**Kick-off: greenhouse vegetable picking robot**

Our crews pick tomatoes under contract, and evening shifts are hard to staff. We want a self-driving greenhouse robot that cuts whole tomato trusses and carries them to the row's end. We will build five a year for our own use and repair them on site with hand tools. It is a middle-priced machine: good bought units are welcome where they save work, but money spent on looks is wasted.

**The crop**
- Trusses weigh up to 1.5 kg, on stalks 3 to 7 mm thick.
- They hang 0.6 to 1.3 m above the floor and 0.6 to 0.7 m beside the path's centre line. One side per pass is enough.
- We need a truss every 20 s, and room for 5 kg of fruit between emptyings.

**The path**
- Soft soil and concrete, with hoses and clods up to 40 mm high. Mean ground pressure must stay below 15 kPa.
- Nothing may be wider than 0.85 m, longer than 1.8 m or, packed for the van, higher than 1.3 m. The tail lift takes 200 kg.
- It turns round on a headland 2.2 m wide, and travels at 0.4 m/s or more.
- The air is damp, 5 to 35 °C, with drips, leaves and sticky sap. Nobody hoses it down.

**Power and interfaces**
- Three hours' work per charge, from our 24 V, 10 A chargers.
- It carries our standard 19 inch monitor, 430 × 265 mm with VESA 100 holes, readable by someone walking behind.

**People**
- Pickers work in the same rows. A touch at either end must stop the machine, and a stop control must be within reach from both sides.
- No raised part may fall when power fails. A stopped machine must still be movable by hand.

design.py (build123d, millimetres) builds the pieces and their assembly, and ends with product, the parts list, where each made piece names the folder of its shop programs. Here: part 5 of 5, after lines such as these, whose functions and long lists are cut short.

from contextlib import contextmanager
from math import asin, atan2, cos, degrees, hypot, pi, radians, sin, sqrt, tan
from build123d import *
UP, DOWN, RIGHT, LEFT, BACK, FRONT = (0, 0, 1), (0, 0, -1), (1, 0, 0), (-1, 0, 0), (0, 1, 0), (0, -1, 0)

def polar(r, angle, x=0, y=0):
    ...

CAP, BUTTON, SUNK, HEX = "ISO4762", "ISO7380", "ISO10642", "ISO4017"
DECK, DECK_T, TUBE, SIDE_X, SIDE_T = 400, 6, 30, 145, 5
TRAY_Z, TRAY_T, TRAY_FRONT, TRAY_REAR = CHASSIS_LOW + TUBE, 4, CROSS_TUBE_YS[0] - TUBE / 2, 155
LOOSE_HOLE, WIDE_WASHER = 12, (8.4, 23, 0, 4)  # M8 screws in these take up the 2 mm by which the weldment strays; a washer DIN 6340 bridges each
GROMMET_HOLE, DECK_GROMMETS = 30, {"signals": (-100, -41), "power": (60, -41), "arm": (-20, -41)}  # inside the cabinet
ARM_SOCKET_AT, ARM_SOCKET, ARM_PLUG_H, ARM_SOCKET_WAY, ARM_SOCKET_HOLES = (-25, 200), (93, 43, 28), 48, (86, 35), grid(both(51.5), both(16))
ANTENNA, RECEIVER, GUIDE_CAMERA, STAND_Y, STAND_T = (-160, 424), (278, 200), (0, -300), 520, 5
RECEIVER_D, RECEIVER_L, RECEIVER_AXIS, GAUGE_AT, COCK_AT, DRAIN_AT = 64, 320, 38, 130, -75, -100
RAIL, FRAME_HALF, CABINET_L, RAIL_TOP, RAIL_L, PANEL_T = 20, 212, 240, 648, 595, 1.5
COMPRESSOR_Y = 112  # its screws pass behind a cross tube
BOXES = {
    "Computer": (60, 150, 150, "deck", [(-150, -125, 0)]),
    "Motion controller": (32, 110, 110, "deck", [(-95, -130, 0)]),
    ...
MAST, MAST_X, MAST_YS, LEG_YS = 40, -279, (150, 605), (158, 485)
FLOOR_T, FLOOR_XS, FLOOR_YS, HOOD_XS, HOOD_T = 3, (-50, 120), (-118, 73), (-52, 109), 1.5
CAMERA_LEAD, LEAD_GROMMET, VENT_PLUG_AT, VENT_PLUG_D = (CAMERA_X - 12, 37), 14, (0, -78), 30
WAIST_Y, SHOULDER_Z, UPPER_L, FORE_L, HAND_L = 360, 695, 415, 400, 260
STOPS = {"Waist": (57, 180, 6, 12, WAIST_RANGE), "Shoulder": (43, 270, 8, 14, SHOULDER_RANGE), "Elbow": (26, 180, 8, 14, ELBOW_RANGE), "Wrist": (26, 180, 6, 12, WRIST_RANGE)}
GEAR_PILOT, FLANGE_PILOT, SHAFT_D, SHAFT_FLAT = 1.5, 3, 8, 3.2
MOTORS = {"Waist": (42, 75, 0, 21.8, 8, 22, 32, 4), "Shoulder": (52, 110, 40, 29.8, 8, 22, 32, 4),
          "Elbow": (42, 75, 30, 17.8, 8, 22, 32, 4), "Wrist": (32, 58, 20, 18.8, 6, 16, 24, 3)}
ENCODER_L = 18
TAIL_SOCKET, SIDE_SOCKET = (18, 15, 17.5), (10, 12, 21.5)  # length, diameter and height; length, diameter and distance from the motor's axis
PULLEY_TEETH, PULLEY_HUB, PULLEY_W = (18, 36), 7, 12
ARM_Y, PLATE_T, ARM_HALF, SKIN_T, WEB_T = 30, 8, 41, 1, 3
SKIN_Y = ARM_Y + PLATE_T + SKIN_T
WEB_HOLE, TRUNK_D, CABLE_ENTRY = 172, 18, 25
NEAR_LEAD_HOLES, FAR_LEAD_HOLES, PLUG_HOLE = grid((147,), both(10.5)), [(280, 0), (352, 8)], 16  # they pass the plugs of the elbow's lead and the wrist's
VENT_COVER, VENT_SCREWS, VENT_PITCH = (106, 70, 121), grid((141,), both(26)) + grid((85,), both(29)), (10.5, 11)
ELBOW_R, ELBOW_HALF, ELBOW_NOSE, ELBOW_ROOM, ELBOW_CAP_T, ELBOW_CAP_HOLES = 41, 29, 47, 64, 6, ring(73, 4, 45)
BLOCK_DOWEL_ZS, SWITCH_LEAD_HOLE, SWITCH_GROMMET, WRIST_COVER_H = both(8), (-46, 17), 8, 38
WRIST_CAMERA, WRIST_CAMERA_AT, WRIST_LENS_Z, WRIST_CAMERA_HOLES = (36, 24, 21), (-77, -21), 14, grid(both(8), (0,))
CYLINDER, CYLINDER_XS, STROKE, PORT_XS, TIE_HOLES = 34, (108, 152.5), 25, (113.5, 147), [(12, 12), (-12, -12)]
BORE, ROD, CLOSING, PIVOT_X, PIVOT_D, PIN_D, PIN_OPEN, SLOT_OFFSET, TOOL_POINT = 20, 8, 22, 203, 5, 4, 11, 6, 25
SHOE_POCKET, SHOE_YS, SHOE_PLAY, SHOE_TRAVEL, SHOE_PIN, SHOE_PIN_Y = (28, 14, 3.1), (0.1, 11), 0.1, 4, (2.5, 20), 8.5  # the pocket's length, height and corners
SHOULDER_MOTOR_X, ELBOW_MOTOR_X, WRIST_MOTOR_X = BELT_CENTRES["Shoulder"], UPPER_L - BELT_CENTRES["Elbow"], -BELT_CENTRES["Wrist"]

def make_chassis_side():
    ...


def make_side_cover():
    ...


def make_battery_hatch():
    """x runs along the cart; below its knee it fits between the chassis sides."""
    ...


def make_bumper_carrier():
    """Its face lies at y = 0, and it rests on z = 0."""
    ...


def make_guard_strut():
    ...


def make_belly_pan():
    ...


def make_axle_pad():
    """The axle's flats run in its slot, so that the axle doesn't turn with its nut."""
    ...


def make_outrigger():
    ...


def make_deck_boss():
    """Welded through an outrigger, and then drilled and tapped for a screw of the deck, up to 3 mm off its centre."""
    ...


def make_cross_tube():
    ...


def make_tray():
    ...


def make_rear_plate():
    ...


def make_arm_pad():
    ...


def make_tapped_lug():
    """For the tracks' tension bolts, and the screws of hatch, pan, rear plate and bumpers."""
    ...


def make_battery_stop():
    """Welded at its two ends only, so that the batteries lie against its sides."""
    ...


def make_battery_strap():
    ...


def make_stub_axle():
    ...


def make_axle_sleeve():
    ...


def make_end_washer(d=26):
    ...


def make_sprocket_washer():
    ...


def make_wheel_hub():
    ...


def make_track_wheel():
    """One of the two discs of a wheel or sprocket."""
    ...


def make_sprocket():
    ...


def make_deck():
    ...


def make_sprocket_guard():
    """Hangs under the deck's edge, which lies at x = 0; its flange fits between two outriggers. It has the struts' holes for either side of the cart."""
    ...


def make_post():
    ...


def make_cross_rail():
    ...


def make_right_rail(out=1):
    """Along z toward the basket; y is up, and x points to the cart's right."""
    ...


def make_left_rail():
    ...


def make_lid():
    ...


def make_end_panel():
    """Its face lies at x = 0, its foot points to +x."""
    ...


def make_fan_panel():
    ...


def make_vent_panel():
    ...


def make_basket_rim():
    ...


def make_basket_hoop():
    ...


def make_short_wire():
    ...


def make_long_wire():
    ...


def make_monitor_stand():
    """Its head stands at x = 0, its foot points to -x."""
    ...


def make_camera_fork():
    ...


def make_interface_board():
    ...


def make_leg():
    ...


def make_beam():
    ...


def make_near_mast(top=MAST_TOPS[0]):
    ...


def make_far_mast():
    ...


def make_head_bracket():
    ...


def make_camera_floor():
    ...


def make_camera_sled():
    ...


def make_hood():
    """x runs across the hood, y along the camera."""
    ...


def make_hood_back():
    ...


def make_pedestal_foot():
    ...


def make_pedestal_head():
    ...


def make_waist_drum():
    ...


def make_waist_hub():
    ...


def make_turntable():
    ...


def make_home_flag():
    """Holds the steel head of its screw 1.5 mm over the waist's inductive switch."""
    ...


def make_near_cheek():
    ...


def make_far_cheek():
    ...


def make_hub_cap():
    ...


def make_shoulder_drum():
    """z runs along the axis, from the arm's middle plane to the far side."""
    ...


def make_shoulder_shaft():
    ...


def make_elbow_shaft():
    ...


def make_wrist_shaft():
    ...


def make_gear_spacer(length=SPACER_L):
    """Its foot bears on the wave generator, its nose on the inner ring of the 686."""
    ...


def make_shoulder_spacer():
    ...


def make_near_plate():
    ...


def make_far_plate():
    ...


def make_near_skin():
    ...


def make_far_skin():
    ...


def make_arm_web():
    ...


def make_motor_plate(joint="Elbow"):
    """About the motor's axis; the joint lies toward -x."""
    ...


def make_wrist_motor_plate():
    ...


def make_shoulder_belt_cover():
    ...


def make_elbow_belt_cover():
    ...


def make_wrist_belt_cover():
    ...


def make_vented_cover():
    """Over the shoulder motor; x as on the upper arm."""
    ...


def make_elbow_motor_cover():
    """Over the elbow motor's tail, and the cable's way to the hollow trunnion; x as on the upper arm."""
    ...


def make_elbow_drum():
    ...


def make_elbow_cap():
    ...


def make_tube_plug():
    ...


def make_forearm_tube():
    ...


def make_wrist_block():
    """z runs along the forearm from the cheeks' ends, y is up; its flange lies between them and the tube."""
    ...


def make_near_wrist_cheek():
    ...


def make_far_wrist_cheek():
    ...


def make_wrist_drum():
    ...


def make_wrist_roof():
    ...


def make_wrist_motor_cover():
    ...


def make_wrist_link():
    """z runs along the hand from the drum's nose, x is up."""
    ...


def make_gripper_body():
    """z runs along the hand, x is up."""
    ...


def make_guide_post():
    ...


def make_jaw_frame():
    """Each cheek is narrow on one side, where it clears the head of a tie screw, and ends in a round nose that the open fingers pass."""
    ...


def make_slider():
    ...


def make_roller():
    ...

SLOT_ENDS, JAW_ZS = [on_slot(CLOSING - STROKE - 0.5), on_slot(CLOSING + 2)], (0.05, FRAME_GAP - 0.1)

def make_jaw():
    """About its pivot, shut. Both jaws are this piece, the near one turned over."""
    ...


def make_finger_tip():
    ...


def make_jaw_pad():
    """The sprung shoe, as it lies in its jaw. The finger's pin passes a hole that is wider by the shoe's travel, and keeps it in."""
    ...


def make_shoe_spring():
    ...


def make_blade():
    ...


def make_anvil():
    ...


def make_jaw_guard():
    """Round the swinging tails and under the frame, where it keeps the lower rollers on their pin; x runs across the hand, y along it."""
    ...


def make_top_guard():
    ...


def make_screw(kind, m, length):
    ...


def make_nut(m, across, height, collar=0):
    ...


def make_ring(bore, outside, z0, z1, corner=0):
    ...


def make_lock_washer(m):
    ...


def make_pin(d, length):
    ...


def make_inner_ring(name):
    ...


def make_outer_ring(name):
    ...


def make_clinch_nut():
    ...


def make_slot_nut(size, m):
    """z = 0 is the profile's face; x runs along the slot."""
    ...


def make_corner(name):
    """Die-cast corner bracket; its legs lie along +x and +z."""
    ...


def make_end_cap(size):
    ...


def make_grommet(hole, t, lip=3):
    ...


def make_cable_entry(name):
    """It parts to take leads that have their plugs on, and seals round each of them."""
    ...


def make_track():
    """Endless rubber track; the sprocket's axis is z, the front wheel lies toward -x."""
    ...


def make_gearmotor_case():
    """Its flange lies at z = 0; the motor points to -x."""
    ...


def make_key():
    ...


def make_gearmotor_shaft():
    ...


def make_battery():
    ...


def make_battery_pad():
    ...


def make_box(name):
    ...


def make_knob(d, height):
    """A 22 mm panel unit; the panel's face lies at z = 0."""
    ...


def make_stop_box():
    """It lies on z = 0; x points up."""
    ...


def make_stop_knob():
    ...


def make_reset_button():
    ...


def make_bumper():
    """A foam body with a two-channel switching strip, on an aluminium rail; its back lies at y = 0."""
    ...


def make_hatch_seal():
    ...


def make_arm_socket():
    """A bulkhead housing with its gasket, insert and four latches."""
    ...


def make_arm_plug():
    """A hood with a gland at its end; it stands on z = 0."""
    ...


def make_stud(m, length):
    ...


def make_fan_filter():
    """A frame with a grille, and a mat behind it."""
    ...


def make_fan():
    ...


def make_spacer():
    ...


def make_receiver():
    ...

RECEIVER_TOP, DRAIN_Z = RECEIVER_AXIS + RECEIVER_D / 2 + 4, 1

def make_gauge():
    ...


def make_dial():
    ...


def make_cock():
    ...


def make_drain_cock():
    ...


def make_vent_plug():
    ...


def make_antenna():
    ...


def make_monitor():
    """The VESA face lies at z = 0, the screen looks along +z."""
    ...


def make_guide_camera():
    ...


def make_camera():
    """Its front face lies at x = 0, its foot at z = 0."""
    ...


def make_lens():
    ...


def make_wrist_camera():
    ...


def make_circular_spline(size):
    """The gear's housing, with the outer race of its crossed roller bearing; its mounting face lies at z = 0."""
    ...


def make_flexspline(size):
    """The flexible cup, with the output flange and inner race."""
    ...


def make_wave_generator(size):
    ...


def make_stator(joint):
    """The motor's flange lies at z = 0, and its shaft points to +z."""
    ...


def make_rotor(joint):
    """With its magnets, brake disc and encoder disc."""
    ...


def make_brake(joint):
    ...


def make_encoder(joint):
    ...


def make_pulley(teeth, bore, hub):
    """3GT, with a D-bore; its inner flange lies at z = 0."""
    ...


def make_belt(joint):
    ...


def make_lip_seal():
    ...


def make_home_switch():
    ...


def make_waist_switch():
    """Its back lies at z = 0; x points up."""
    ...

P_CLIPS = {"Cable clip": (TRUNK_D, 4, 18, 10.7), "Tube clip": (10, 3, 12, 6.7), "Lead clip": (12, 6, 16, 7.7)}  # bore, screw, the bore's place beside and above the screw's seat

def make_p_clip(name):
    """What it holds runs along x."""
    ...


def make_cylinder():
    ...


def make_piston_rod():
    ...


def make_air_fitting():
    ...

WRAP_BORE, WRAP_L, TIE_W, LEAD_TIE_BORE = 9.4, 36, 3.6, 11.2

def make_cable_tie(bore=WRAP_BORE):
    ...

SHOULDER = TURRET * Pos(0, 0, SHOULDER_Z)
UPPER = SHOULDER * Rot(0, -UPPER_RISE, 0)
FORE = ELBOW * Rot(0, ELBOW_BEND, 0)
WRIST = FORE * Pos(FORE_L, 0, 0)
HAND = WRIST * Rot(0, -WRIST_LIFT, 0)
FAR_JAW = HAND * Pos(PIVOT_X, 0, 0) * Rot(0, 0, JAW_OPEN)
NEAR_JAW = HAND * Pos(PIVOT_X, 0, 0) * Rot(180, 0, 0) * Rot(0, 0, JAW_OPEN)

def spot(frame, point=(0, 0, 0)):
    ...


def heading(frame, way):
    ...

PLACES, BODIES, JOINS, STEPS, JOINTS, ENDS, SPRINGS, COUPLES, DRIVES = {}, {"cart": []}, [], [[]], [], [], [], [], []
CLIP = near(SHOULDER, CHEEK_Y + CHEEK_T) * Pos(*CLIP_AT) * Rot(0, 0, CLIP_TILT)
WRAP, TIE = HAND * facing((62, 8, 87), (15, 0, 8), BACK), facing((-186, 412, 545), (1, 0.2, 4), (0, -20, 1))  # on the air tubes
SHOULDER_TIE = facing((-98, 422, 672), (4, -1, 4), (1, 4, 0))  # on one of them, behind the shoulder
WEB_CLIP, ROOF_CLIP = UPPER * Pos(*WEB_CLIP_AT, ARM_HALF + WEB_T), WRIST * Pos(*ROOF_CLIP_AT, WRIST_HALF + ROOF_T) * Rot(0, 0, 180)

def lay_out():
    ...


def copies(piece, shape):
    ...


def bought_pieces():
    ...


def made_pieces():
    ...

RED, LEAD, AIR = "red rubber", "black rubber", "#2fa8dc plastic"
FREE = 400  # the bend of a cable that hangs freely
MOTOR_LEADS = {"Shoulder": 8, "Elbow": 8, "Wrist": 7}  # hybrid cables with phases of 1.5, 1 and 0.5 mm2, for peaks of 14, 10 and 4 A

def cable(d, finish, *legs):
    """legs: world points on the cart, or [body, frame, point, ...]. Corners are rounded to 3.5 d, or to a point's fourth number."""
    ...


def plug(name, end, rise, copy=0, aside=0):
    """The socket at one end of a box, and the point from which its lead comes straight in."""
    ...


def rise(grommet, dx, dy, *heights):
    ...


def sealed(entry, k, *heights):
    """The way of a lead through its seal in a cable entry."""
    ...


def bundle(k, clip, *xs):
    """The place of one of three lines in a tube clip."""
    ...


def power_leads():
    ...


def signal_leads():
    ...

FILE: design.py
def arm_leads():
    entry, upper, fore = -SKIN_Y - CABLE_ENTRY, ["upper arm", UPPER], ["forearm", WRIST]
    mouth, (hole_x, hole_z), (elbow_x, _), (wrist_x, wrist_z) = SHOULDER_MOTOR_X - VENT_COVER[0] / 2, NEAR_LEAD_HOLES[1], *FAR_LEAD_HOLES
    shoulder_y, elbow_y = [s * (SKIN_Y - sum(MOTORS[joint][1:3]) - ENCODER_L - 10) for joint, s in (("Shoulder", 1), ("Elbow", -1))]
    socket, under, gland = TAIL_SOCKET[0] / 2, SIDE_SOCKET[2], (ARM_SOCKET_AT[1], DECK + ARM_SOCKET[2] + ARM_PLUG_H / 2)
    camera = (FORE_L + WRIST_CAMERA_AT[0] - WRIST_CAMERA[0] / 2, WRIST_CAMERA_AT[1], 42)
    stop_r, (_, _, clip_y, clip_z) = {joint: stop[0] for joint, stop in STOPS.items()}, P_CLIPS["Cable clip"]

    def over_the_tail(s):
        """From the sleeve's end, over the shoulder motor and into the upper arm."""
        return upper + [(mouth - 4, entry + 2, s * 4.5), (77, entry + 2, s * 10, 24), (77, shoulder_y - 8, s * 14, 24), (hole_x, shoulder_y - 8, s * 14, 24), (hole_x, -70, s * hole_z, FREE)]

    def outside(k):
        """The two air tubes and the camera's lead. They slide in their clips, and draw on the slack that lies on the deck."""
        u, v = polar(2.5, 120 * k)
        rising = ["cart", SHOULDER_TIE, (0, 0, -20, FREE), (0, 0, 15)] if k == 1 else (-128 + 9 * k, 425, 690 - 22 * k, FREE)
        return [*sealed("Arm", k, 312, 435), (-150 - 5 * k, 290, 412, 60), (-205 - 5 * k, 395, 412, 60), ["cart", TIE, (u, v, -40, FREE), (u, v, -10), (u, v, 10), (u, v, 40, FREE)],
                rising, upper + [(70, 22 + 4.5 * k, 56, FREE)], ["upper arm", *bundle(k, WEB_CLIP, -25, 25)], upper + [(UPPER_L + 15, 24 + 4.5 * k, 54, 60)],
                ["forearm", FORE, (70, 26 + 4.5 * k, 54 - 4 * k, FREE), (150, 34 + k, 4.5 * k, FREE), (210, 32 + k, 6 + 4.5 * k, FREE)]]

    return [
        cable(TRUNK_D, LEAD, (ARM_SOCKET_AT[0] - ARM_SOCKET[0] / 2 - 22, *gland), (-222, *gland), (-215, 400, 428), (-182, 388, 568, FREE),
              ["turret", CLIP, (-48, -clip_y, clip_z, 58), (20, -clip_y, clip_z, FREE)], upper + [(10, entry, 0, FREE), (mouth - 4, entry, 0)]),
        cable(MOTOR_LEADS["Shoulder"], LEAD, upper + [(mouth - 4, entry - 4.5, 0), (78, entry - 4.5, 0, 24), (70, shoulder_y, 0, 24), (SHOULDER_MOTOR_X - socket, shoulder_y, 0)]),
        cable(MOTOR_LEADS["Elbow"], LEAD, over_the_tail(-1), upper + [(hole_x, 0, -hole_z), (elbow_x, -5, 0), (elbow_x, elbow_y, 0, 24), (ELBOW_MOTOR_X - socket, elbow_y, 0)]),
        cable(MOTOR_LEADS["Wrist"], LEAD, over_the_tail(1), upper + [(hole_x, -2, hole_z), (250, -20, 27, FREE), (wrist_x, -20, 27), (wrist_x, 20, -wrist_z), (wrist_x, 62, -wrist_z, 21), (UPPER_L, 62, 0, 21)],
              ["forearm", FORE, (0, 12.5, 0, 21), (70, 2.5, 0, FREE)], fore + [(-170, 0, 2, FREE), (-120, 0, 5), (WRIST_MOTOR_X + under, -3, -46, under), (WRIST_MOTOR_X + under, -3, -SIDE_SOCKET[0] / 2)]),
        cable(2, LEAD, upper + [(UPPER_L + stop_r["Elbow"], 49, 0), (UPPER_L + stop_r["Elbow"], 58, 0), (UPPER_L + 5, 58, 18), (wrist_x, 58, 12), (wrist_x - 8, elbow_y, 0), (ELBOW_MOTOR_X + socket, elbow_y, 0)]),
        cable(2, LEAD, ["turret", SHOULDER, (0, 59, -stop_r["Shoulder"]), (0, 68, -stop_r["Shoulder"]), (-62, 62, -50), (-62, -62, -40), (-20, entry + 7, 2)],
              upper + [(20, entry + 7, 9), (66, entry + 7, 9), (68, shoulder_y, 22), (SHOULDER_MOTOR_X, shoulder_y, 22), (SHOULDER_MOTOR_X, shoulder_y, TAIL_SOCKET[1] / 2)]),
        cable(2, LEAD, fore + [(stop_r["Wrist"], 43, 0), (stop_r["Wrist"], 51, 0), (SWITCH_LEAD_HOLE[0], 42, -SWITCH_LEAD_HOLE[1]), (SWITCH_LEAD_HOLE[0], 14, -SWITCH_LEAD_HOLE[1]),
                               (WRIST_MOTOR_X + under, 2, -15), (WRIST_MOTOR_X + under, 2, -SIDE_SOCKET[0] / 2)]),
        cable(3, LEAD, *plug("Computer", -1, 60), *rise("signals", 6, 7, 610, 312), *outside(2), ["forearm", FORE, (255, 14, 34), (camera[0] - 20, *camera[1:]), camera]),
        *[cable(4, AIR, *plug("Air valve", 1, 25 + 6 * k, aside=8 * k - 4), *sealed("Valve", 4 - k, 455 + 6 * k, 312), *outside(k),
                ["forearm", *bundle(k, ROOF_CLIP, 25, -20)], ["forearm", FORE, (355, 24 + 4.5 * k, 44, FREE)],
                ["hand", WRAP, (0, 4.2 * k - 2.1, -45, 150), (0, 4.2 * k - 2.1, -TIE_W), (0, 4.2 * k - 2.1, WRAP_L + 28 + 25 * k, 16 + 14 * k)], ["hand", HAND, (x, 0, CYLINDER / 2 + 40, FREE), (x, 0, CYLINDER / 2 + 6)])
          for k, x in enumerate(PORT_XS)],
    ]


def air_lines():
    """Compressor, tee on the receiver, regulator, dump valve, gripper valve; from that two tubes go to the cylinder."""
    x, y, z = RECEIVER[0], RECEIVER[1] + COCK_AT, DECK + RECEIVER_TOP + 11
    return [
        cable(6, LEAD, (-69, COMPRESSOR_Y, TRAY_Z + TRAY_T + BOXES["Compressor"][2]), (-69, COMPRESSOR_Y, 290), *sealed("Valve", 0, 290, 440), (-60, 75, 440), (200, 190, 440), (x, y + 70, z), (x, y + 26, z)),
        cable(6, LEAD, (x, y - 26, z), (x, 40, z), (200, 30, 430), (150, 30, 430)),
        cable(6, LEAD, (100, 30, 425), (60, 30, 425)),
        cable(6, LEAD, (10, 30, 412), (-25, 30, 412)),
    ]


def harness():
    return power_leads() + signal_leads() + arm_leads() + air_lines()

if __name__ == "__main__":
    SPROCKETS = lay_out()
    assembly = Compound(children=[
        *copies("Chassis side", make_chassis_side()),  # Chassis side
        *copies("Cross tube", make_cross_tube()),  # Cross tube
        *copies("Tray", make_tray()),  # Tray
        *copies("Battery stop", make_battery_stop()),  # Battery stop
        *copies("Outrigger", make_outrigger()),  # Outrigger
        *copies("Arm pad", make_arm_pad()),  # Arm pad
        *copies("Axle pad", make_axle_pad()),  # Axle pad
        *copies("Tapped lug", make_tapped_lug()),  # Tapped lug
        *copies("Deck boss", make_deck_boss()),  # Deck boss
        *copies("Side cover", make_side_cover()),  # Side cover
        *copies("Guard strut", make_guard_strut()),  # Guard strut
        *copies("Bumper carrier", make_bumper_carrier()),  # Bumper carrier
        *copies("Sprocket", make_sprocket()),  # Sprocket
        *copies("Sprocket washer", make_sprocket_washer()),  # Sprocket washer
        *copies("Stub axle", make_stub_axle()),  # Stub axle
        *copies("Wheel hub", make_wheel_hub()),  # Wheel hub
        *copies("Track wheel", make_track_wheel()),  # Track wheel
        *copies("Axle sleeve", make_axle_sleeve()),  # Axle sleeve
        *copies("End washer", make_end_washer()),  # End washer
        *copies("Battery strap", make_battery_strap()),  # Battery strap
        *copies("Rear plate", make_rear_plate()),  # Rear plate
        *copies("Battery hatch", make_battery_hatch()),  # Battery hatch
        *copies("Belly pan", make_belly_pan()),  # Belly pan
        *copies("Deck", make_deck()),  # Deck
        *copies("Post", make_post()),  # Post
        *copies("Leg", make_leg()),  # Leg
        *copies("Sprocket guard", make_sprocket_guard()),  # Sprocket guard
        *copies("Interface board", make_interface_board()),  # Interface board
        *copies("End panel", make_end_panel()),  # End panel
        *copies("Left rail", make_left_rail()),  # Left rail
        *copies("Cross rail", make_cross_rail()),  # Cross rail
        *copies("Right rail", make_right_rail()),  # Right rail
        *copies("Fan panel", make_fan_panel()),  # Fan panel
        *copies("Vent panel", make_vent_panel()),  # Vent panel
        *copies("Lid", make_lid()),  # Lid
        *copies("Monitor stand", make_monitor_stand()),  # Monitor stand
        *copies("Camera fork", make_camera_fork()),  # Camera fork
        *copies("Waist drum", make_waist_drum()),  # Waist drum
        *copies("Pedestal head", make_pedestal_head()),  # Pedestal head
        *copies("Pedestal foot", make_pedestal_foot()),  # Pedestal foot
        *copies("Waist hub", make_waist_hub()),  # Waist hub
        *copies("Turntable", make_turntable()),  # Turntable
        *copies("Home flag", make_home_flag()),  # Home flag
        *copies("Shoulder drum", make_shoulder_drum()),  # Shoulder drum
        *copies("Shoulder shaft", make_shoulder_shaft()),  # Shoulder shaft
        *copies("Shoulder spacer", make_shoulder_spacer()),  # Shoulder spacer
        *copies("Near cheek", make_near_cheek()),  # Near cheek
        *copies("Hub cap", make_hub_cap()),  # Hub cap
        *copies("Far cheek", make_far_cheek()),  # Far cheek
        *copies("Near plate", make_near_plate()),  # Near plate
        *copies("Elbow shaft", make_elbow_shaft()),  # Elbow shaft
        *copies("Gear spacer", make_gear_spacer()),  # Gear spacer
        *copies("Elbow drum", make_elbow_drum()),  # Elbow drum
        *copies("Elbow cap", make_elbow_cap()),  # Elbow cap
        *copies("Near skin", make_near_skin()),  # Near skin
        *copies("Vented cover", make_vented_cover()),  # Vented cover
        *copies("Far plate", make_far_plate()),  # Far plate
        *copies("Far skin", make_far_skin()),  # Far skin
        *copies("Arm web", make_arm_web()),  # Arm web
        *copies("Motor plate", make_motor_plate()),  # Motor plate
        *copies("Shoulder belt cover", make_shoulder_belt_cover()),  # Shoulder belt cover
        *copies("Elbow belt cover", make_elbow_belt_cover()),  # Elbow belt cover
        *copies("Elbow motor cover", make_elbow_motor_cover()),  # Elbow motor cover
        *copies("Tube plug", make_tube_plug()),  # Tube plug
        *copies("Forearm tube", make_forearm_tube()),  # Forearm tube
        *copies("Wrist block", make_wrist_block()),  # Wrist block
        *copies("Near wrist cheek", make_near_wrist_cheek()),  # Near wrist cheek
        *copies("Wrist shaft", make_wrist_shaft()),  # Wrist shaft
        *copies("Wrist drum", make_wrist_drum()),  # Wrist drum
        *copies("Far wrist cheek", make_far_wrist_cheek()),  # Far wrist cheek
        *copies("Wrist motor plate", make_wrist_motor_plate()),  # Wrist motor plate
        *copies("Wrist belt cover", make_wrist_belt_cover()),  # Wrist belt cover
        *copies("Wrist motor cover", make_wrist_motor_cover()),  # Wrist motor cover
        *copies("Wrist roof", make_wrist_roof()),  # Wrist roof
        *copies("Wrist link", make_wrist_link()),  # Wrist link
        *copies("Jaw frame", make_jaw_frame()),  # Jaw frame
        *copies("Slider", make_slider()),  # Slider
        *copies("Roller", make_roller()),  # Roller
        *copies("Jaw", make_jaw()),  # Jaw
        *copies("Far finger tip", make_finger_tip()),  # Far finger tip
        *copies("Jaw pad", make_jaw_pad()),  # Jaw pad
        *copies("Shoe spring", make_shoe_spring()),  # Shoe spring
        *copies("Blade", make_blade()),  # Blade
        *copies("Finger tip", make_finger_tip()),  # Finger tip
        *copies("Anvil", make_anvil()),  # Anvil
        *copies("Jaw guard", make_jaw_guard()),  # Jaw guard
        *copies("Top guard", make_top_guard()),  # Top guard
        *copies("Gripper body", make_gripper_body()),  # Gripper body
        *copies("Guide post", make_guide_post()),  # Guide post
        *copies("Beam", make_beam()),  # Beam
        *copies("Near mast", make_near_mast()),  # Near mast
        *copies("Head bracket", make_head_bracket()),  # Head bracket
        *copies("Camera floor", make_camera_floor()),  # Camera floor
        *copies("Camera sled", make_camera_sled()),  # Camera sled
        *copies("Hood", make_hood()),  # Hood
        *copies("Hood back", make_hood_back()),  # Hood back
        *copies("Far mast", make_far_mast()),  # Far mast
        *copies("Basket rim", make_basket_rim()),  # Basket rim
        *copies("Long wire", make_long_wire()),  # Long wire
        *copies("Short wire", make_short_wire()),  # Short wire
        *copies("Basket hoop", make_basket_hoop()),  # Basket hoop
        *copies("Gearmotor case", make_gearmotor_case()),  # Gearmotor case
        *copies("Gearmotor shaft", make_gearmotor_shaft()),  # Gearmotor shaft
        *copies("Key", make_key()),  # Key
        *copies("Washer M16", make_ring(17, 30, 0, 3)),  # Washer M16
        *copies("Lock nut M16", make_nut(16, 24, 14.8, 4.8)),  # Lock nut M16
        *copies("Bearing 6004 outer", make_outer_ring("6004")),  # Bearing 6004 outer
        *copies("Bearing 6004 inner", make_inner_ring("6004")),  # Bearing 6004 inner
        *copies("Thin nut M8", make_nut(8, 13, 4)),  # Thin nut M8
        *copies("Track", make_track()),  # Track
        *copies("Battery", make_battery()),  # Battery
        *copies("Battery pad", make_battery_pad()),  # Battery pad
        *copies("Hatch seal", make_hatch_seal()),  # Hatch seal
        *copies("Bumper", make_bumper()),  # Bumper
        *copies("Wide washer M8", make_ring(*WIDE_WASHER)),  # Wide washer M8
        *copies("Stud M8x16", make_stud(8, 16)),  # Stud M8x16
        *copies("Compressor", make_box("Compressor")),  # Compressor
        *copies("Contactor", make_box("Contactor")),  # Contactor
        *copies("Precharge unit", make_box("Precharge unit")),  # Precharge unit
        *copies("Negative bar", make_box("Negative bar")),  # Negative bar
        *copies("Fuse holder", make_box("Fuse holder")),  # Fuse holder
        *copies("Travel drive", make_box("Travel drive")),  # Travel drive
        *copies("Main switch", make_knob(22, 24)),  # Main switch
        *copies("Panel nut", make_nut(22, 27, 5)),  # Panel nut
        *copies("Stop button", make_knob(40, 32)),  # Stop button
        *copies("Release button", make_knob(24, 8)),  # Release button
        *copies("Charge socket", make_knob(24, 8)),  # Charge socket
        *copies("Deck grommet", make_grommet(GROMMET_HOLE, DECK_T)),  # Deck grommet
        *copies("Arm entry", make_cable_entry("Arm entry")),  # Arm entry
        *copies("Mast entry", make_cable_entry("Mast entry")),  # Mast entry
        *copies("Monitor entry", make_cable_entry("Monitor entry")),  # Monitor entry
        *copies("Valve entry", make_cable_entry("Valve entry")),  # Valve entry
        *copies("Camera entry", make_cable_entry("Camera entry")),  # Camera entry
        *copies("Dowel 6x12", make_pin(6, 12)),  # Dowel 6x12
        *copies("Antenna", make_antenna()),  # Antenna
        *copies("Thin nut M10", make_nut(10, 16, 5)),  # Thin nut M10
        *copies("Slot nut 20 M4", make_slot_nut(20, 4)),  # Slot nut 20 M4
        *copies("Slot nut 40 M6", make_slot_nut(40, 6)),  # Slot nut 40 M6
        *copies("Foot corner", make_corner("Foot corner")),  # Foot corner
        *copies("Computer", make_box("Computer")),  # Computer
        *copies("Motion controller", make_box("Motion controller")),  # Motion controller
        *copies("Arm drive", make_box("Arm drive")),  # Arm drive
        *copies("Converter", make_box("Converter")),  # Converter
        *copies("Safety relay", make_box("Safety relay")),  # Safety relay
        *copies("Bumper relay", make_box("Bumper relay")),  # Bumper relay
        *copies("Fuse block", make_box("Fuse block")),  # Fuse block
        *copies("Arm connector", make_arm_socket()),  # Arm connector
        *copies("Arm plug", make_arm_plug()),  # Arm plug
        *copies("Air valve", make_box("Air valve")),  # Air valve
        *copies("Dump valve", make_box("Dump valve")),  # Dump valve
        *copies("Air regulator", make_box("Air regulator")),  # Air regulator
        *copies("Spacer", make_spacer()),  # Spacer
        *copies("Rail cap", make_end_cap(RAIL)),  # Rail cap
        *copies("Rail corner", make_corner("Rail corner")),  # Rail corner
        *copies("Fan", make_fan()),  # Fan
        *copies("Fan filter", make_fan_filter()),  # Fan filter
        *copies("Air receiver", make_receiver()),  # Air receiver
        *copies("Gauge", make_gauge()),  # Gauge
        *copies("Gauge dial", make_dial()),  # Gauge dial
        *copies("Air cock", make_cock()),  # Air cock
        *copies("Drain cock", make_drain_cock()),  # Drain cock
        *copies("Monitor", make_monitor()),  # Monitor
        *copies("Guide camera", make_guide_camera()),  # Guide camera
        *copies("Waist stator", make_stator("Waist")),  # Waist stator
        *copies("Waist rotor", make_rotor("Waist")),  # Waist rotor
        *copies("Waist encoder", make_encoder("Waist")),  # Waist encoder
        *copies("Circular spline 25", make_circular_spline(25)),  # Circular spline 25
        *copies("Flexspline 25", make_flexspline(25)),  # Flexspline 25
        *copies("Wave generator 25", make_wave_generator(25)),  # Wave generator 25
        *copies("Lip seal", make_lip_seal()),  # Lip seal
        *copies("Waist switch", make_waist_switch()),  # Waist switch
        *copies("Dowel 5x12", make_pin(5, 12)),  # Dowel 5x12
        *copies("Dowel 4x10", make_pin(4, 10)),  # Dowel 4x10
        *copies("Magnet", make_pin(4, 2)),  # Magnet
        *copies("Bearing 688 outer", make_outer_ring("688")),  # Bearing 688 outer
        *copies("Bearing 688 inner", make_inner_ring("688")),  # Bearing 688 inner
        *copies("Bearing 686 outer", make_outer_ring("686")),  # Bearing 686 outer
        *copies("Bearing 686 inner", make_inner_ring("686")),  # Bearing 686 inner
        *copies("Cable clip", make_p_clip("Cable clip")),  # Cable clip
        *copies("Bearing 6805 outer", make_outer_ring("6805")),  # Bearing 6805 outer
        *copies("Bearing 6805 inner", make_inner_ring("6805")),  # Bearing 6805 inner
        *copies("Dowel 8x14", make_pin(8, 14)),  # Dowel 8x14
        *copies("Home switch", make_home_switch()),  # Home switch
        *copies("Thin nut M5", make_nut(5, 8, 2.5)),  # Thin nut M5
        *copies("Circular spline 20", make_circular_spline(20)),  # Circular spline 20
        *copies("Flexspline 20", make_flexspline(20)),  # Flexspline 20
        *copies("Wave generator 20", make_wave_generator(20)),  # Wave generator 20
        *copies("Cable bush", make_ring(15, 18, -2, ELBOW_CAP_T + 12)),  # Cable bush
        *copies("Arm grommet", make_grommet(PLUG_HOLE, PLATE_T + SKIN_T, 2)),  # Arm grommet
        *copies("Insert M3", make_ring(3, 4, -6, 0)),  # Insert M3
        *copies("Tube clip", make_p_clip("Tube clip")),  # Tube clip
        *copies("Shoulder stator", make_stator("Shoulder")),  # Shoulder stator
        *copies("Shoulder rotor", make_rotor("Shoulder")),  # Shoulder rotor
        *copies("Shoulder encoder", make_encoder("Shoulder")),  # Shoulder encoder
        *copies("Shoulder brake", make_brake("Shoulder")),  # Shoulder brake
        *copies("Motor pulley 8", make_pulley(PULLEY_TEETH[0], 8, 0)),  # Motor pulley 8
        *copies("Lock washer M4", make_lock_washer(4)),  # Lock washer M4
        *copies("Gear pulley", make_pulley(PULLEY_TEETH[1], SHAFT_D, PULLEY_HUB)),  # Gear pulley
        *copies("Shoulder belt", make_belt("Shoulder")),  # Shoulder belt
        *copies("Elbow stator", make_stator("Elbow")),  # Elbow stator
        *copies("Elbow rotor", make_rotor("Elbow")),  # Elbow rotor
        *copies("Elbow encoder", make_encoder("Elbow")),  # Elbow encoder
        *copies("Elbow brake", make_brake("Elbow")),  # Elbow brake

        *copies("Elbow belt", make_belt("Elbow")),  # Elbow belt
        *copies("Circular spline 17", make_circular_spline(17)),  # Circular spline 17
        *copies("Flexspline 17", make_flexspline(17)),  # Flexspline 17
        *copies("Wave generator 17", make_wave_generator(17)),  # Wave generator 17
        *copies("Bearing 6801 outer", make_outer_ring("6801")),  # Bearing 6801 outer
        *copies("Bearing 6801 inner", make_inner_ring("6801")),  # Bearing 6801 inner
        *copies("Wrist stator", make_stator("Wrist")),  # Wrist stator
        *copies("Wrist rotor", make_rotor("Wrist")),  # Wrist rotor
        *copies("Wrist encoder", make_encoder("Wrist")),  # Wrist encoder
        *copies("Wrist brake", make_brake("Wrist")),  # Wrist brake
        *copies("Motor pulley 6", make_pulley(PULLEY_TEETH[0], 6, 0)),  # Motor pulley 6
        *copies("Lock washer M3", make_lock_washer(3)),  # Lock washer M3
        *copies("Wrist belt", make_belt("Wrist")),  # Wrist belt
        *copies("Wrist camera", make_wrist_camera()),  # Wrist camera
        *copies("Cylinder", make_cylinder()),  # Cylinder
        *copies("Piston rod", make_piston_rod()),  # Piston rod
        *copies("Hardened pin", make_pin(PIN_D, 24)),  # Hardened pin
        *copies("Pivot pin", make_pin(PIVOT_D, 24)),  # Pivot pin
        *copies("Dowel 2.5x20", make_pin(*SHOE_PIN)),  # Dowel 2.5x20
        *copies("Air fitting", make_air_fitting()),  # Air fitting
        *copies("Tube wrap", make_ring(WRAP_BORE, WRAP_BORE + 1.6, 0, WRAP_L)),  # Tube wrap
        *copies("Cable tie", make_cable_tie()),  # Cable tie
        *copies("White tie", make_cable_tie()),  # White tie
        *copies("Lead tie", make_cable_tie(LEAD_TIE_BORE)),  # Lead tie
        *copies("Lead clip", make_p_clip("Lead clip")),  # Lead clip
        *copies("Beam cap", make_end_cap(MAST)),  # Beam cap
        *copies("Slot nut 40 M8", make_slot_nut(40, 8)),  # Slot nut 40 M8
        *copies("Mast corner", make_corner("Mast corner")),  # Mast corner
        *copies("Camera grommet", make_grommet(LEAD_GROMMET, FLOOR_T)),  # Camera grommet
        *copies("Wrist grommet", make_grommet(SWITCH_GROMMET, PLATE_T)),  # Wrist grommet
        *copies("Vent plug", make_vent_plug()),  # Vent plug
        *copies("Stop box", make_stop_box()),  # Stop box
        *copies("Stop knob", make_stop_knob()),  # Stop knob
        *copies("Reset button", make_reset_button()),  # Reset button
        *copies("Camera", make_camera()),  # Camera
        *copies("Lens", make_lens()),  # Lens
        *copies("Clinch nut M3", make_clinch_nut()),  # Clinch nut M3
        *copies("Button screw M3x25", make_screw(BUTTON, 3, 25)),  # Button screw M3x25
        *copies("Button screw M3x6", make_screw(BUTTON, 3, 6)),  # Button screw M3x6
        *copies("Button screw M3x8", make_screw(BUTTON, 3, 8)),  # Button screw M3x8
        *copies("Button screw M4x12", make_screw(BUTTON, 4, 12)),  # Button screw M4x12
        *copies("Button screw M4x6", make_screw(BUTTON, 4, 6)),  # Button screw M4x6
        *copies("Button screw M4x8", make_screw(BUTTON, 4, 8)),  # Button screw M4x8
        *copies("Button screw M5x10", make_screw(BUTTON, 5, 10)),  # Button screw M5x10
        *copies("Button screw M5x25", make_screw(BUTTON, 5, 25)),  # Button screw M5x25
        *copies("Button screw M5x8", make_screw(BUTTON, 5, 8)),  # Button screw M5x8
        *copies("Button screw M6x10", make_screw(BUTTON, 6, 10)),  # Button screw M6x10
        *copies("Button screw M6x12", make_screw(BUTTON, 6, 12)),  # Button screw M6x12
        *copies("Button screw M8x16", make_screw(BUTTON, 8, 16)),  # Button screw M8x16
        *copies("Button screw M8x20", make_screw(BUTTON, 8, 20)),  # Button screw M8x20
        *copies("Cap screw M2.5x25", make_screw(CAP, 2.5, 25)),  # Cap screw M2.5x25
        *copies("Cap screw M2.5x5", make_screw(CAP, 2.5, 5)),  # Cap screw M2.5x5
        *copies("Cap screw M2.5x6", make_screw(CAP, 2.5, 6)),  # Cap screw M2.5x6
        *copies("Cap screw M2.5x8", make_screw(CAP, 2.5, 8)),  # Cap screw M2.5x8
        *copies("Cap screw M3x10", make_screw(CAP, 3, 10)),  # Cap screw M3x10
        *copies("Cap screw M3x16", make_screw(CAP, 3, 16)),  # Cap screw M3x16
        *copies("Cap screw M3x25", make_screw(CAP, 3, 25)),  # Cap screw M3x25
        *copies("Cap screw M3x35", make_screw(CAP, 3, 35)),  # Cap screw M3x35
        *copies("Cap screw M3x6", make_screw(CAP, 3, 6)),  # Cap screw M3x6
        *copies("Cap screw M3x8", make_screw(CAP, 3, 8)),  # Cap screw M3x8
        *copies("Cap screw M4x10", make_screw(CAP, 4, 10)),  # Cap screw M4x10
        *copies("Cap screw M4x12", make_screw(CAP, 4, 12)),  # Cap screw M4x12
        *copies("Cap screw M4x16", make_screw(CAP, 4, 16)),  # Cap screw M4x16
        *copies("Cap screw M4x18", make_screw(CAP, 4, 18)),  # Cap screw M4x18
        *copies("Cap screw M4x40", make_screw(CAP, 4, 40)),  # Cap screw M4x40
        *copies("Cap screw M4x60", make_screw(CAP, 4, 60)),  # Cap screw M4x60
        *copies("Cap screw M4x6", make_screw(CAP, 4, 6)),  # Cap screw M4x6
        *copies("Cap screw M4x8", make_screw(CAP, 4, 8)),  # Cap screw M4x8
        *copies("Cap screw M5x16", make_screw(CAP, 5, 16)),  # Cap screw M5x16
        *copies("Cap screw M5x45", make_screw(CAP, 5, 45)),  # Cap screw M5x45
        *copies("Cap screw M6x10", make_screw(CAP, 6, 10)),  # Cap screw M6x10
        *copies("Cap screw M6x12", make_screw(CAP, 6, 12)),  # Cap screw M6x12
        *copies("Cap screw M8x20", make_screw(CAP, 8, 20)),  # Cap screw M8x20
        *copies("Cap screw M8x25", make_screw(CAP, 8, 25)),  # Cap screw M8x25
        *copies("Cap screw M8x45", make_screw(CAP, 8, 45)),  # Cap screw M8x45
        *copies("Hex bolt M8x45", make_screw(HEX, 8, 45)),  # Hex bolt M8x45
        *copies("Sunk screw M3x12", make_screw(SUNK, 3, 12)),  # Sunk screw M3x12
        *copies("Sunk screw M3x8", make_screw(SUNK, 3, 8)),  # Sunk screw M3x8
        *copies("Sunk screw M4x10", make_screw(SUNK, 4, 10)),  # Sunk screw M4x10
        *copies("Sunk screw M4x12", make_screw(SUNK, 4, 12)),  # Sunk screw M4x12
        *copies("Sunk screw M4x16", make_screw(SUNK, 4, 16)),  # Sunk screw M4x16
        *copies("Sunk screw M5x16", make_screw(SUNK, 5, 16)),  # Sunk screw M5x16
        *copies("Sunk screw M5x20", make_screw(SUNK, 5, 20)),  # Sunk screw M5x20
        *copies("Sunk screw M6x20", make_screw(SUNK, 6, 20)),  # Sunk screw M6x20
        *copies("Sunk screw M8x18", make_screw(SUNK, 8, 18)),  # Sunk screw M8x18
    ])

    product = {
        "name": "Greenhouse tomato picking robot",
        "yearly": 5,
        "pieces": made_pieces() | bought_pieces(),
        "bodies": BODIES,
        "joins": JOINS,
        "joints": sorted(JOINTS, key=lambda joint: list(BODIES).index(joint["on"])),
        "stops": ENDS,
        "springs": SPRINGS,
        "couples": COUPLES,
        "loops": [{"type": "slot", "between": [body, "piston"], "at": spot(HAND, (PIVOT_X - PIN_OPEN, 0, 0)), "axis": heading(HAND, UP),
                   "along": heading(frame, (*(Vector(SLOT_ENDS[1]) - Vector(SLOT_ENDS[0])).normalized(),))} for body, frame in (("far jaw", FAR_JAW), ("near jaw", NEAR_JAW))],
        "drives": DRIVES,
        "tools": [{"on": "Jaw frame-1", "at": spot(HAND, (PIVOT_X + TOOL_POINT, 0, 0)), "payload_kg": 1.5}],
        "rolls": {"along": [0, -1, 0], "wheels": SPROCKETS},
        "carries": [{"on": ["Long wire-2", "Long wire-3", "Long wire-4"], "newtons": 60}],  # a full basket
        # Two 12 V 40 Ah batteries in series give 24 V, through the 70 A fuse and the main switch, in 16 mm2; every return ends on the negative bar.
        #   Through two 100 A contactors in series: two travel drives (25 A each, 50 A peak; 11 mm cables to the gearmotors, their brakes and encoders), and the
        #   fuse block's first bank, 25 A for the four arm drives. The second contactor closes 0.3 s after the first; till then 2.2 ohm across it charge the drives with 12 A at most.
        #   Ahead of the contactors, the second bank: 3 A each for safety relay, motion controller and interface board, 7.5 A for the converter, and 7.5 A for
        #   the compressor by way of the regulator's pressure switch. The board switches the gripper valve and the fan.
        #   12 V, 10 A, from the converter: computer, and by its cables the monitor, both mast cameras, guide camera and wrist camera.
        #   The charging socket has its own 15 A fuse, ahead of the main switch.
        # Arm drive 1 feeds the waist motor and encoder through the pedestal. Drives 2 to 4 reach the shoulder, elbow and wrist by the arm connector on the deck, and from
        #   its plug by three leads, which share the 18 mm sleeve as far as the vented cover; each plugs into its motor's socket, and the joint's home switch plugs in there.
        #   The encoders are absolute over all their turns, so no axis searches for home; the switches show a belt that has jumped.
        #   The waist switch goes to the motion controller; CAN joins all drives.
        # Each brake hangs on the brake output of its own drive, and closes when that drive trips, is switched off or loses its supply. The waist carries no weight and has none.
        #   An arm brake's lead passes the rest contact of its release button; while that is held, the brake takes 24 V from the safety relay's NC contact instead.
        #   So a joint can be freed by hand, one at a time and only in a stop; with flat batteries the charger feeds it.
        #   The fourth button does the same for both track brakes, with one contact each, so that the cart can be pushed off whatever holds a bumper in.
        # Both stop buttons and the bumper relay, which watches both bumpers, lie in series in the safety relay's two channels. Its four NO contacts feed: the first
        #   contactor and channel A of the safe torque off of all six drives; the second contactor and channel B; the dump valve; the board's output to the gripper valve.
        #   In a stop the drives lose torque and supply, all brakes close, the gripper valve falls back to "open" and can't be fired, the dump valve shuts the receiver off
        #   and vents the cylinder, and the NC contact tells the motion controller; the computer stays on. Nothing starts again until the reset button is pressed and let go;
        #   its loop runs through the mirror contacts of both contactors, so one that has welded forbids it.
        "cables": harness(),
        "order": STEPS[0],
        "show": [
            {"move": {"roll": 300}, "seconds": 1},
            {"move": {"waist": 34, "shoulder": 8, "elbow": -15, "wrist": 20}, "seconds": 1.2},
            {"move": {"grip": CLOSING}, "seconds": 0.5},
            {"move": {"shoulder": -25, "elbow": 35, "wrist": -20}, "seconds": 1},
            {"move": {"waist": -56, "shoulder": 0, "elbow": 25, "wrist": 25}, "seconds": 1.5},
            {"move": {"grip": 0}, "seconds": 0.4},
            {"move": {"waist": 0, "shoulder": 0, "elbow": 0, "wrist": 0}, "seconds": 1.2},
        ],
        "spec": {"grams": 145000, "volts": 24, "run_hours": 3},
    }
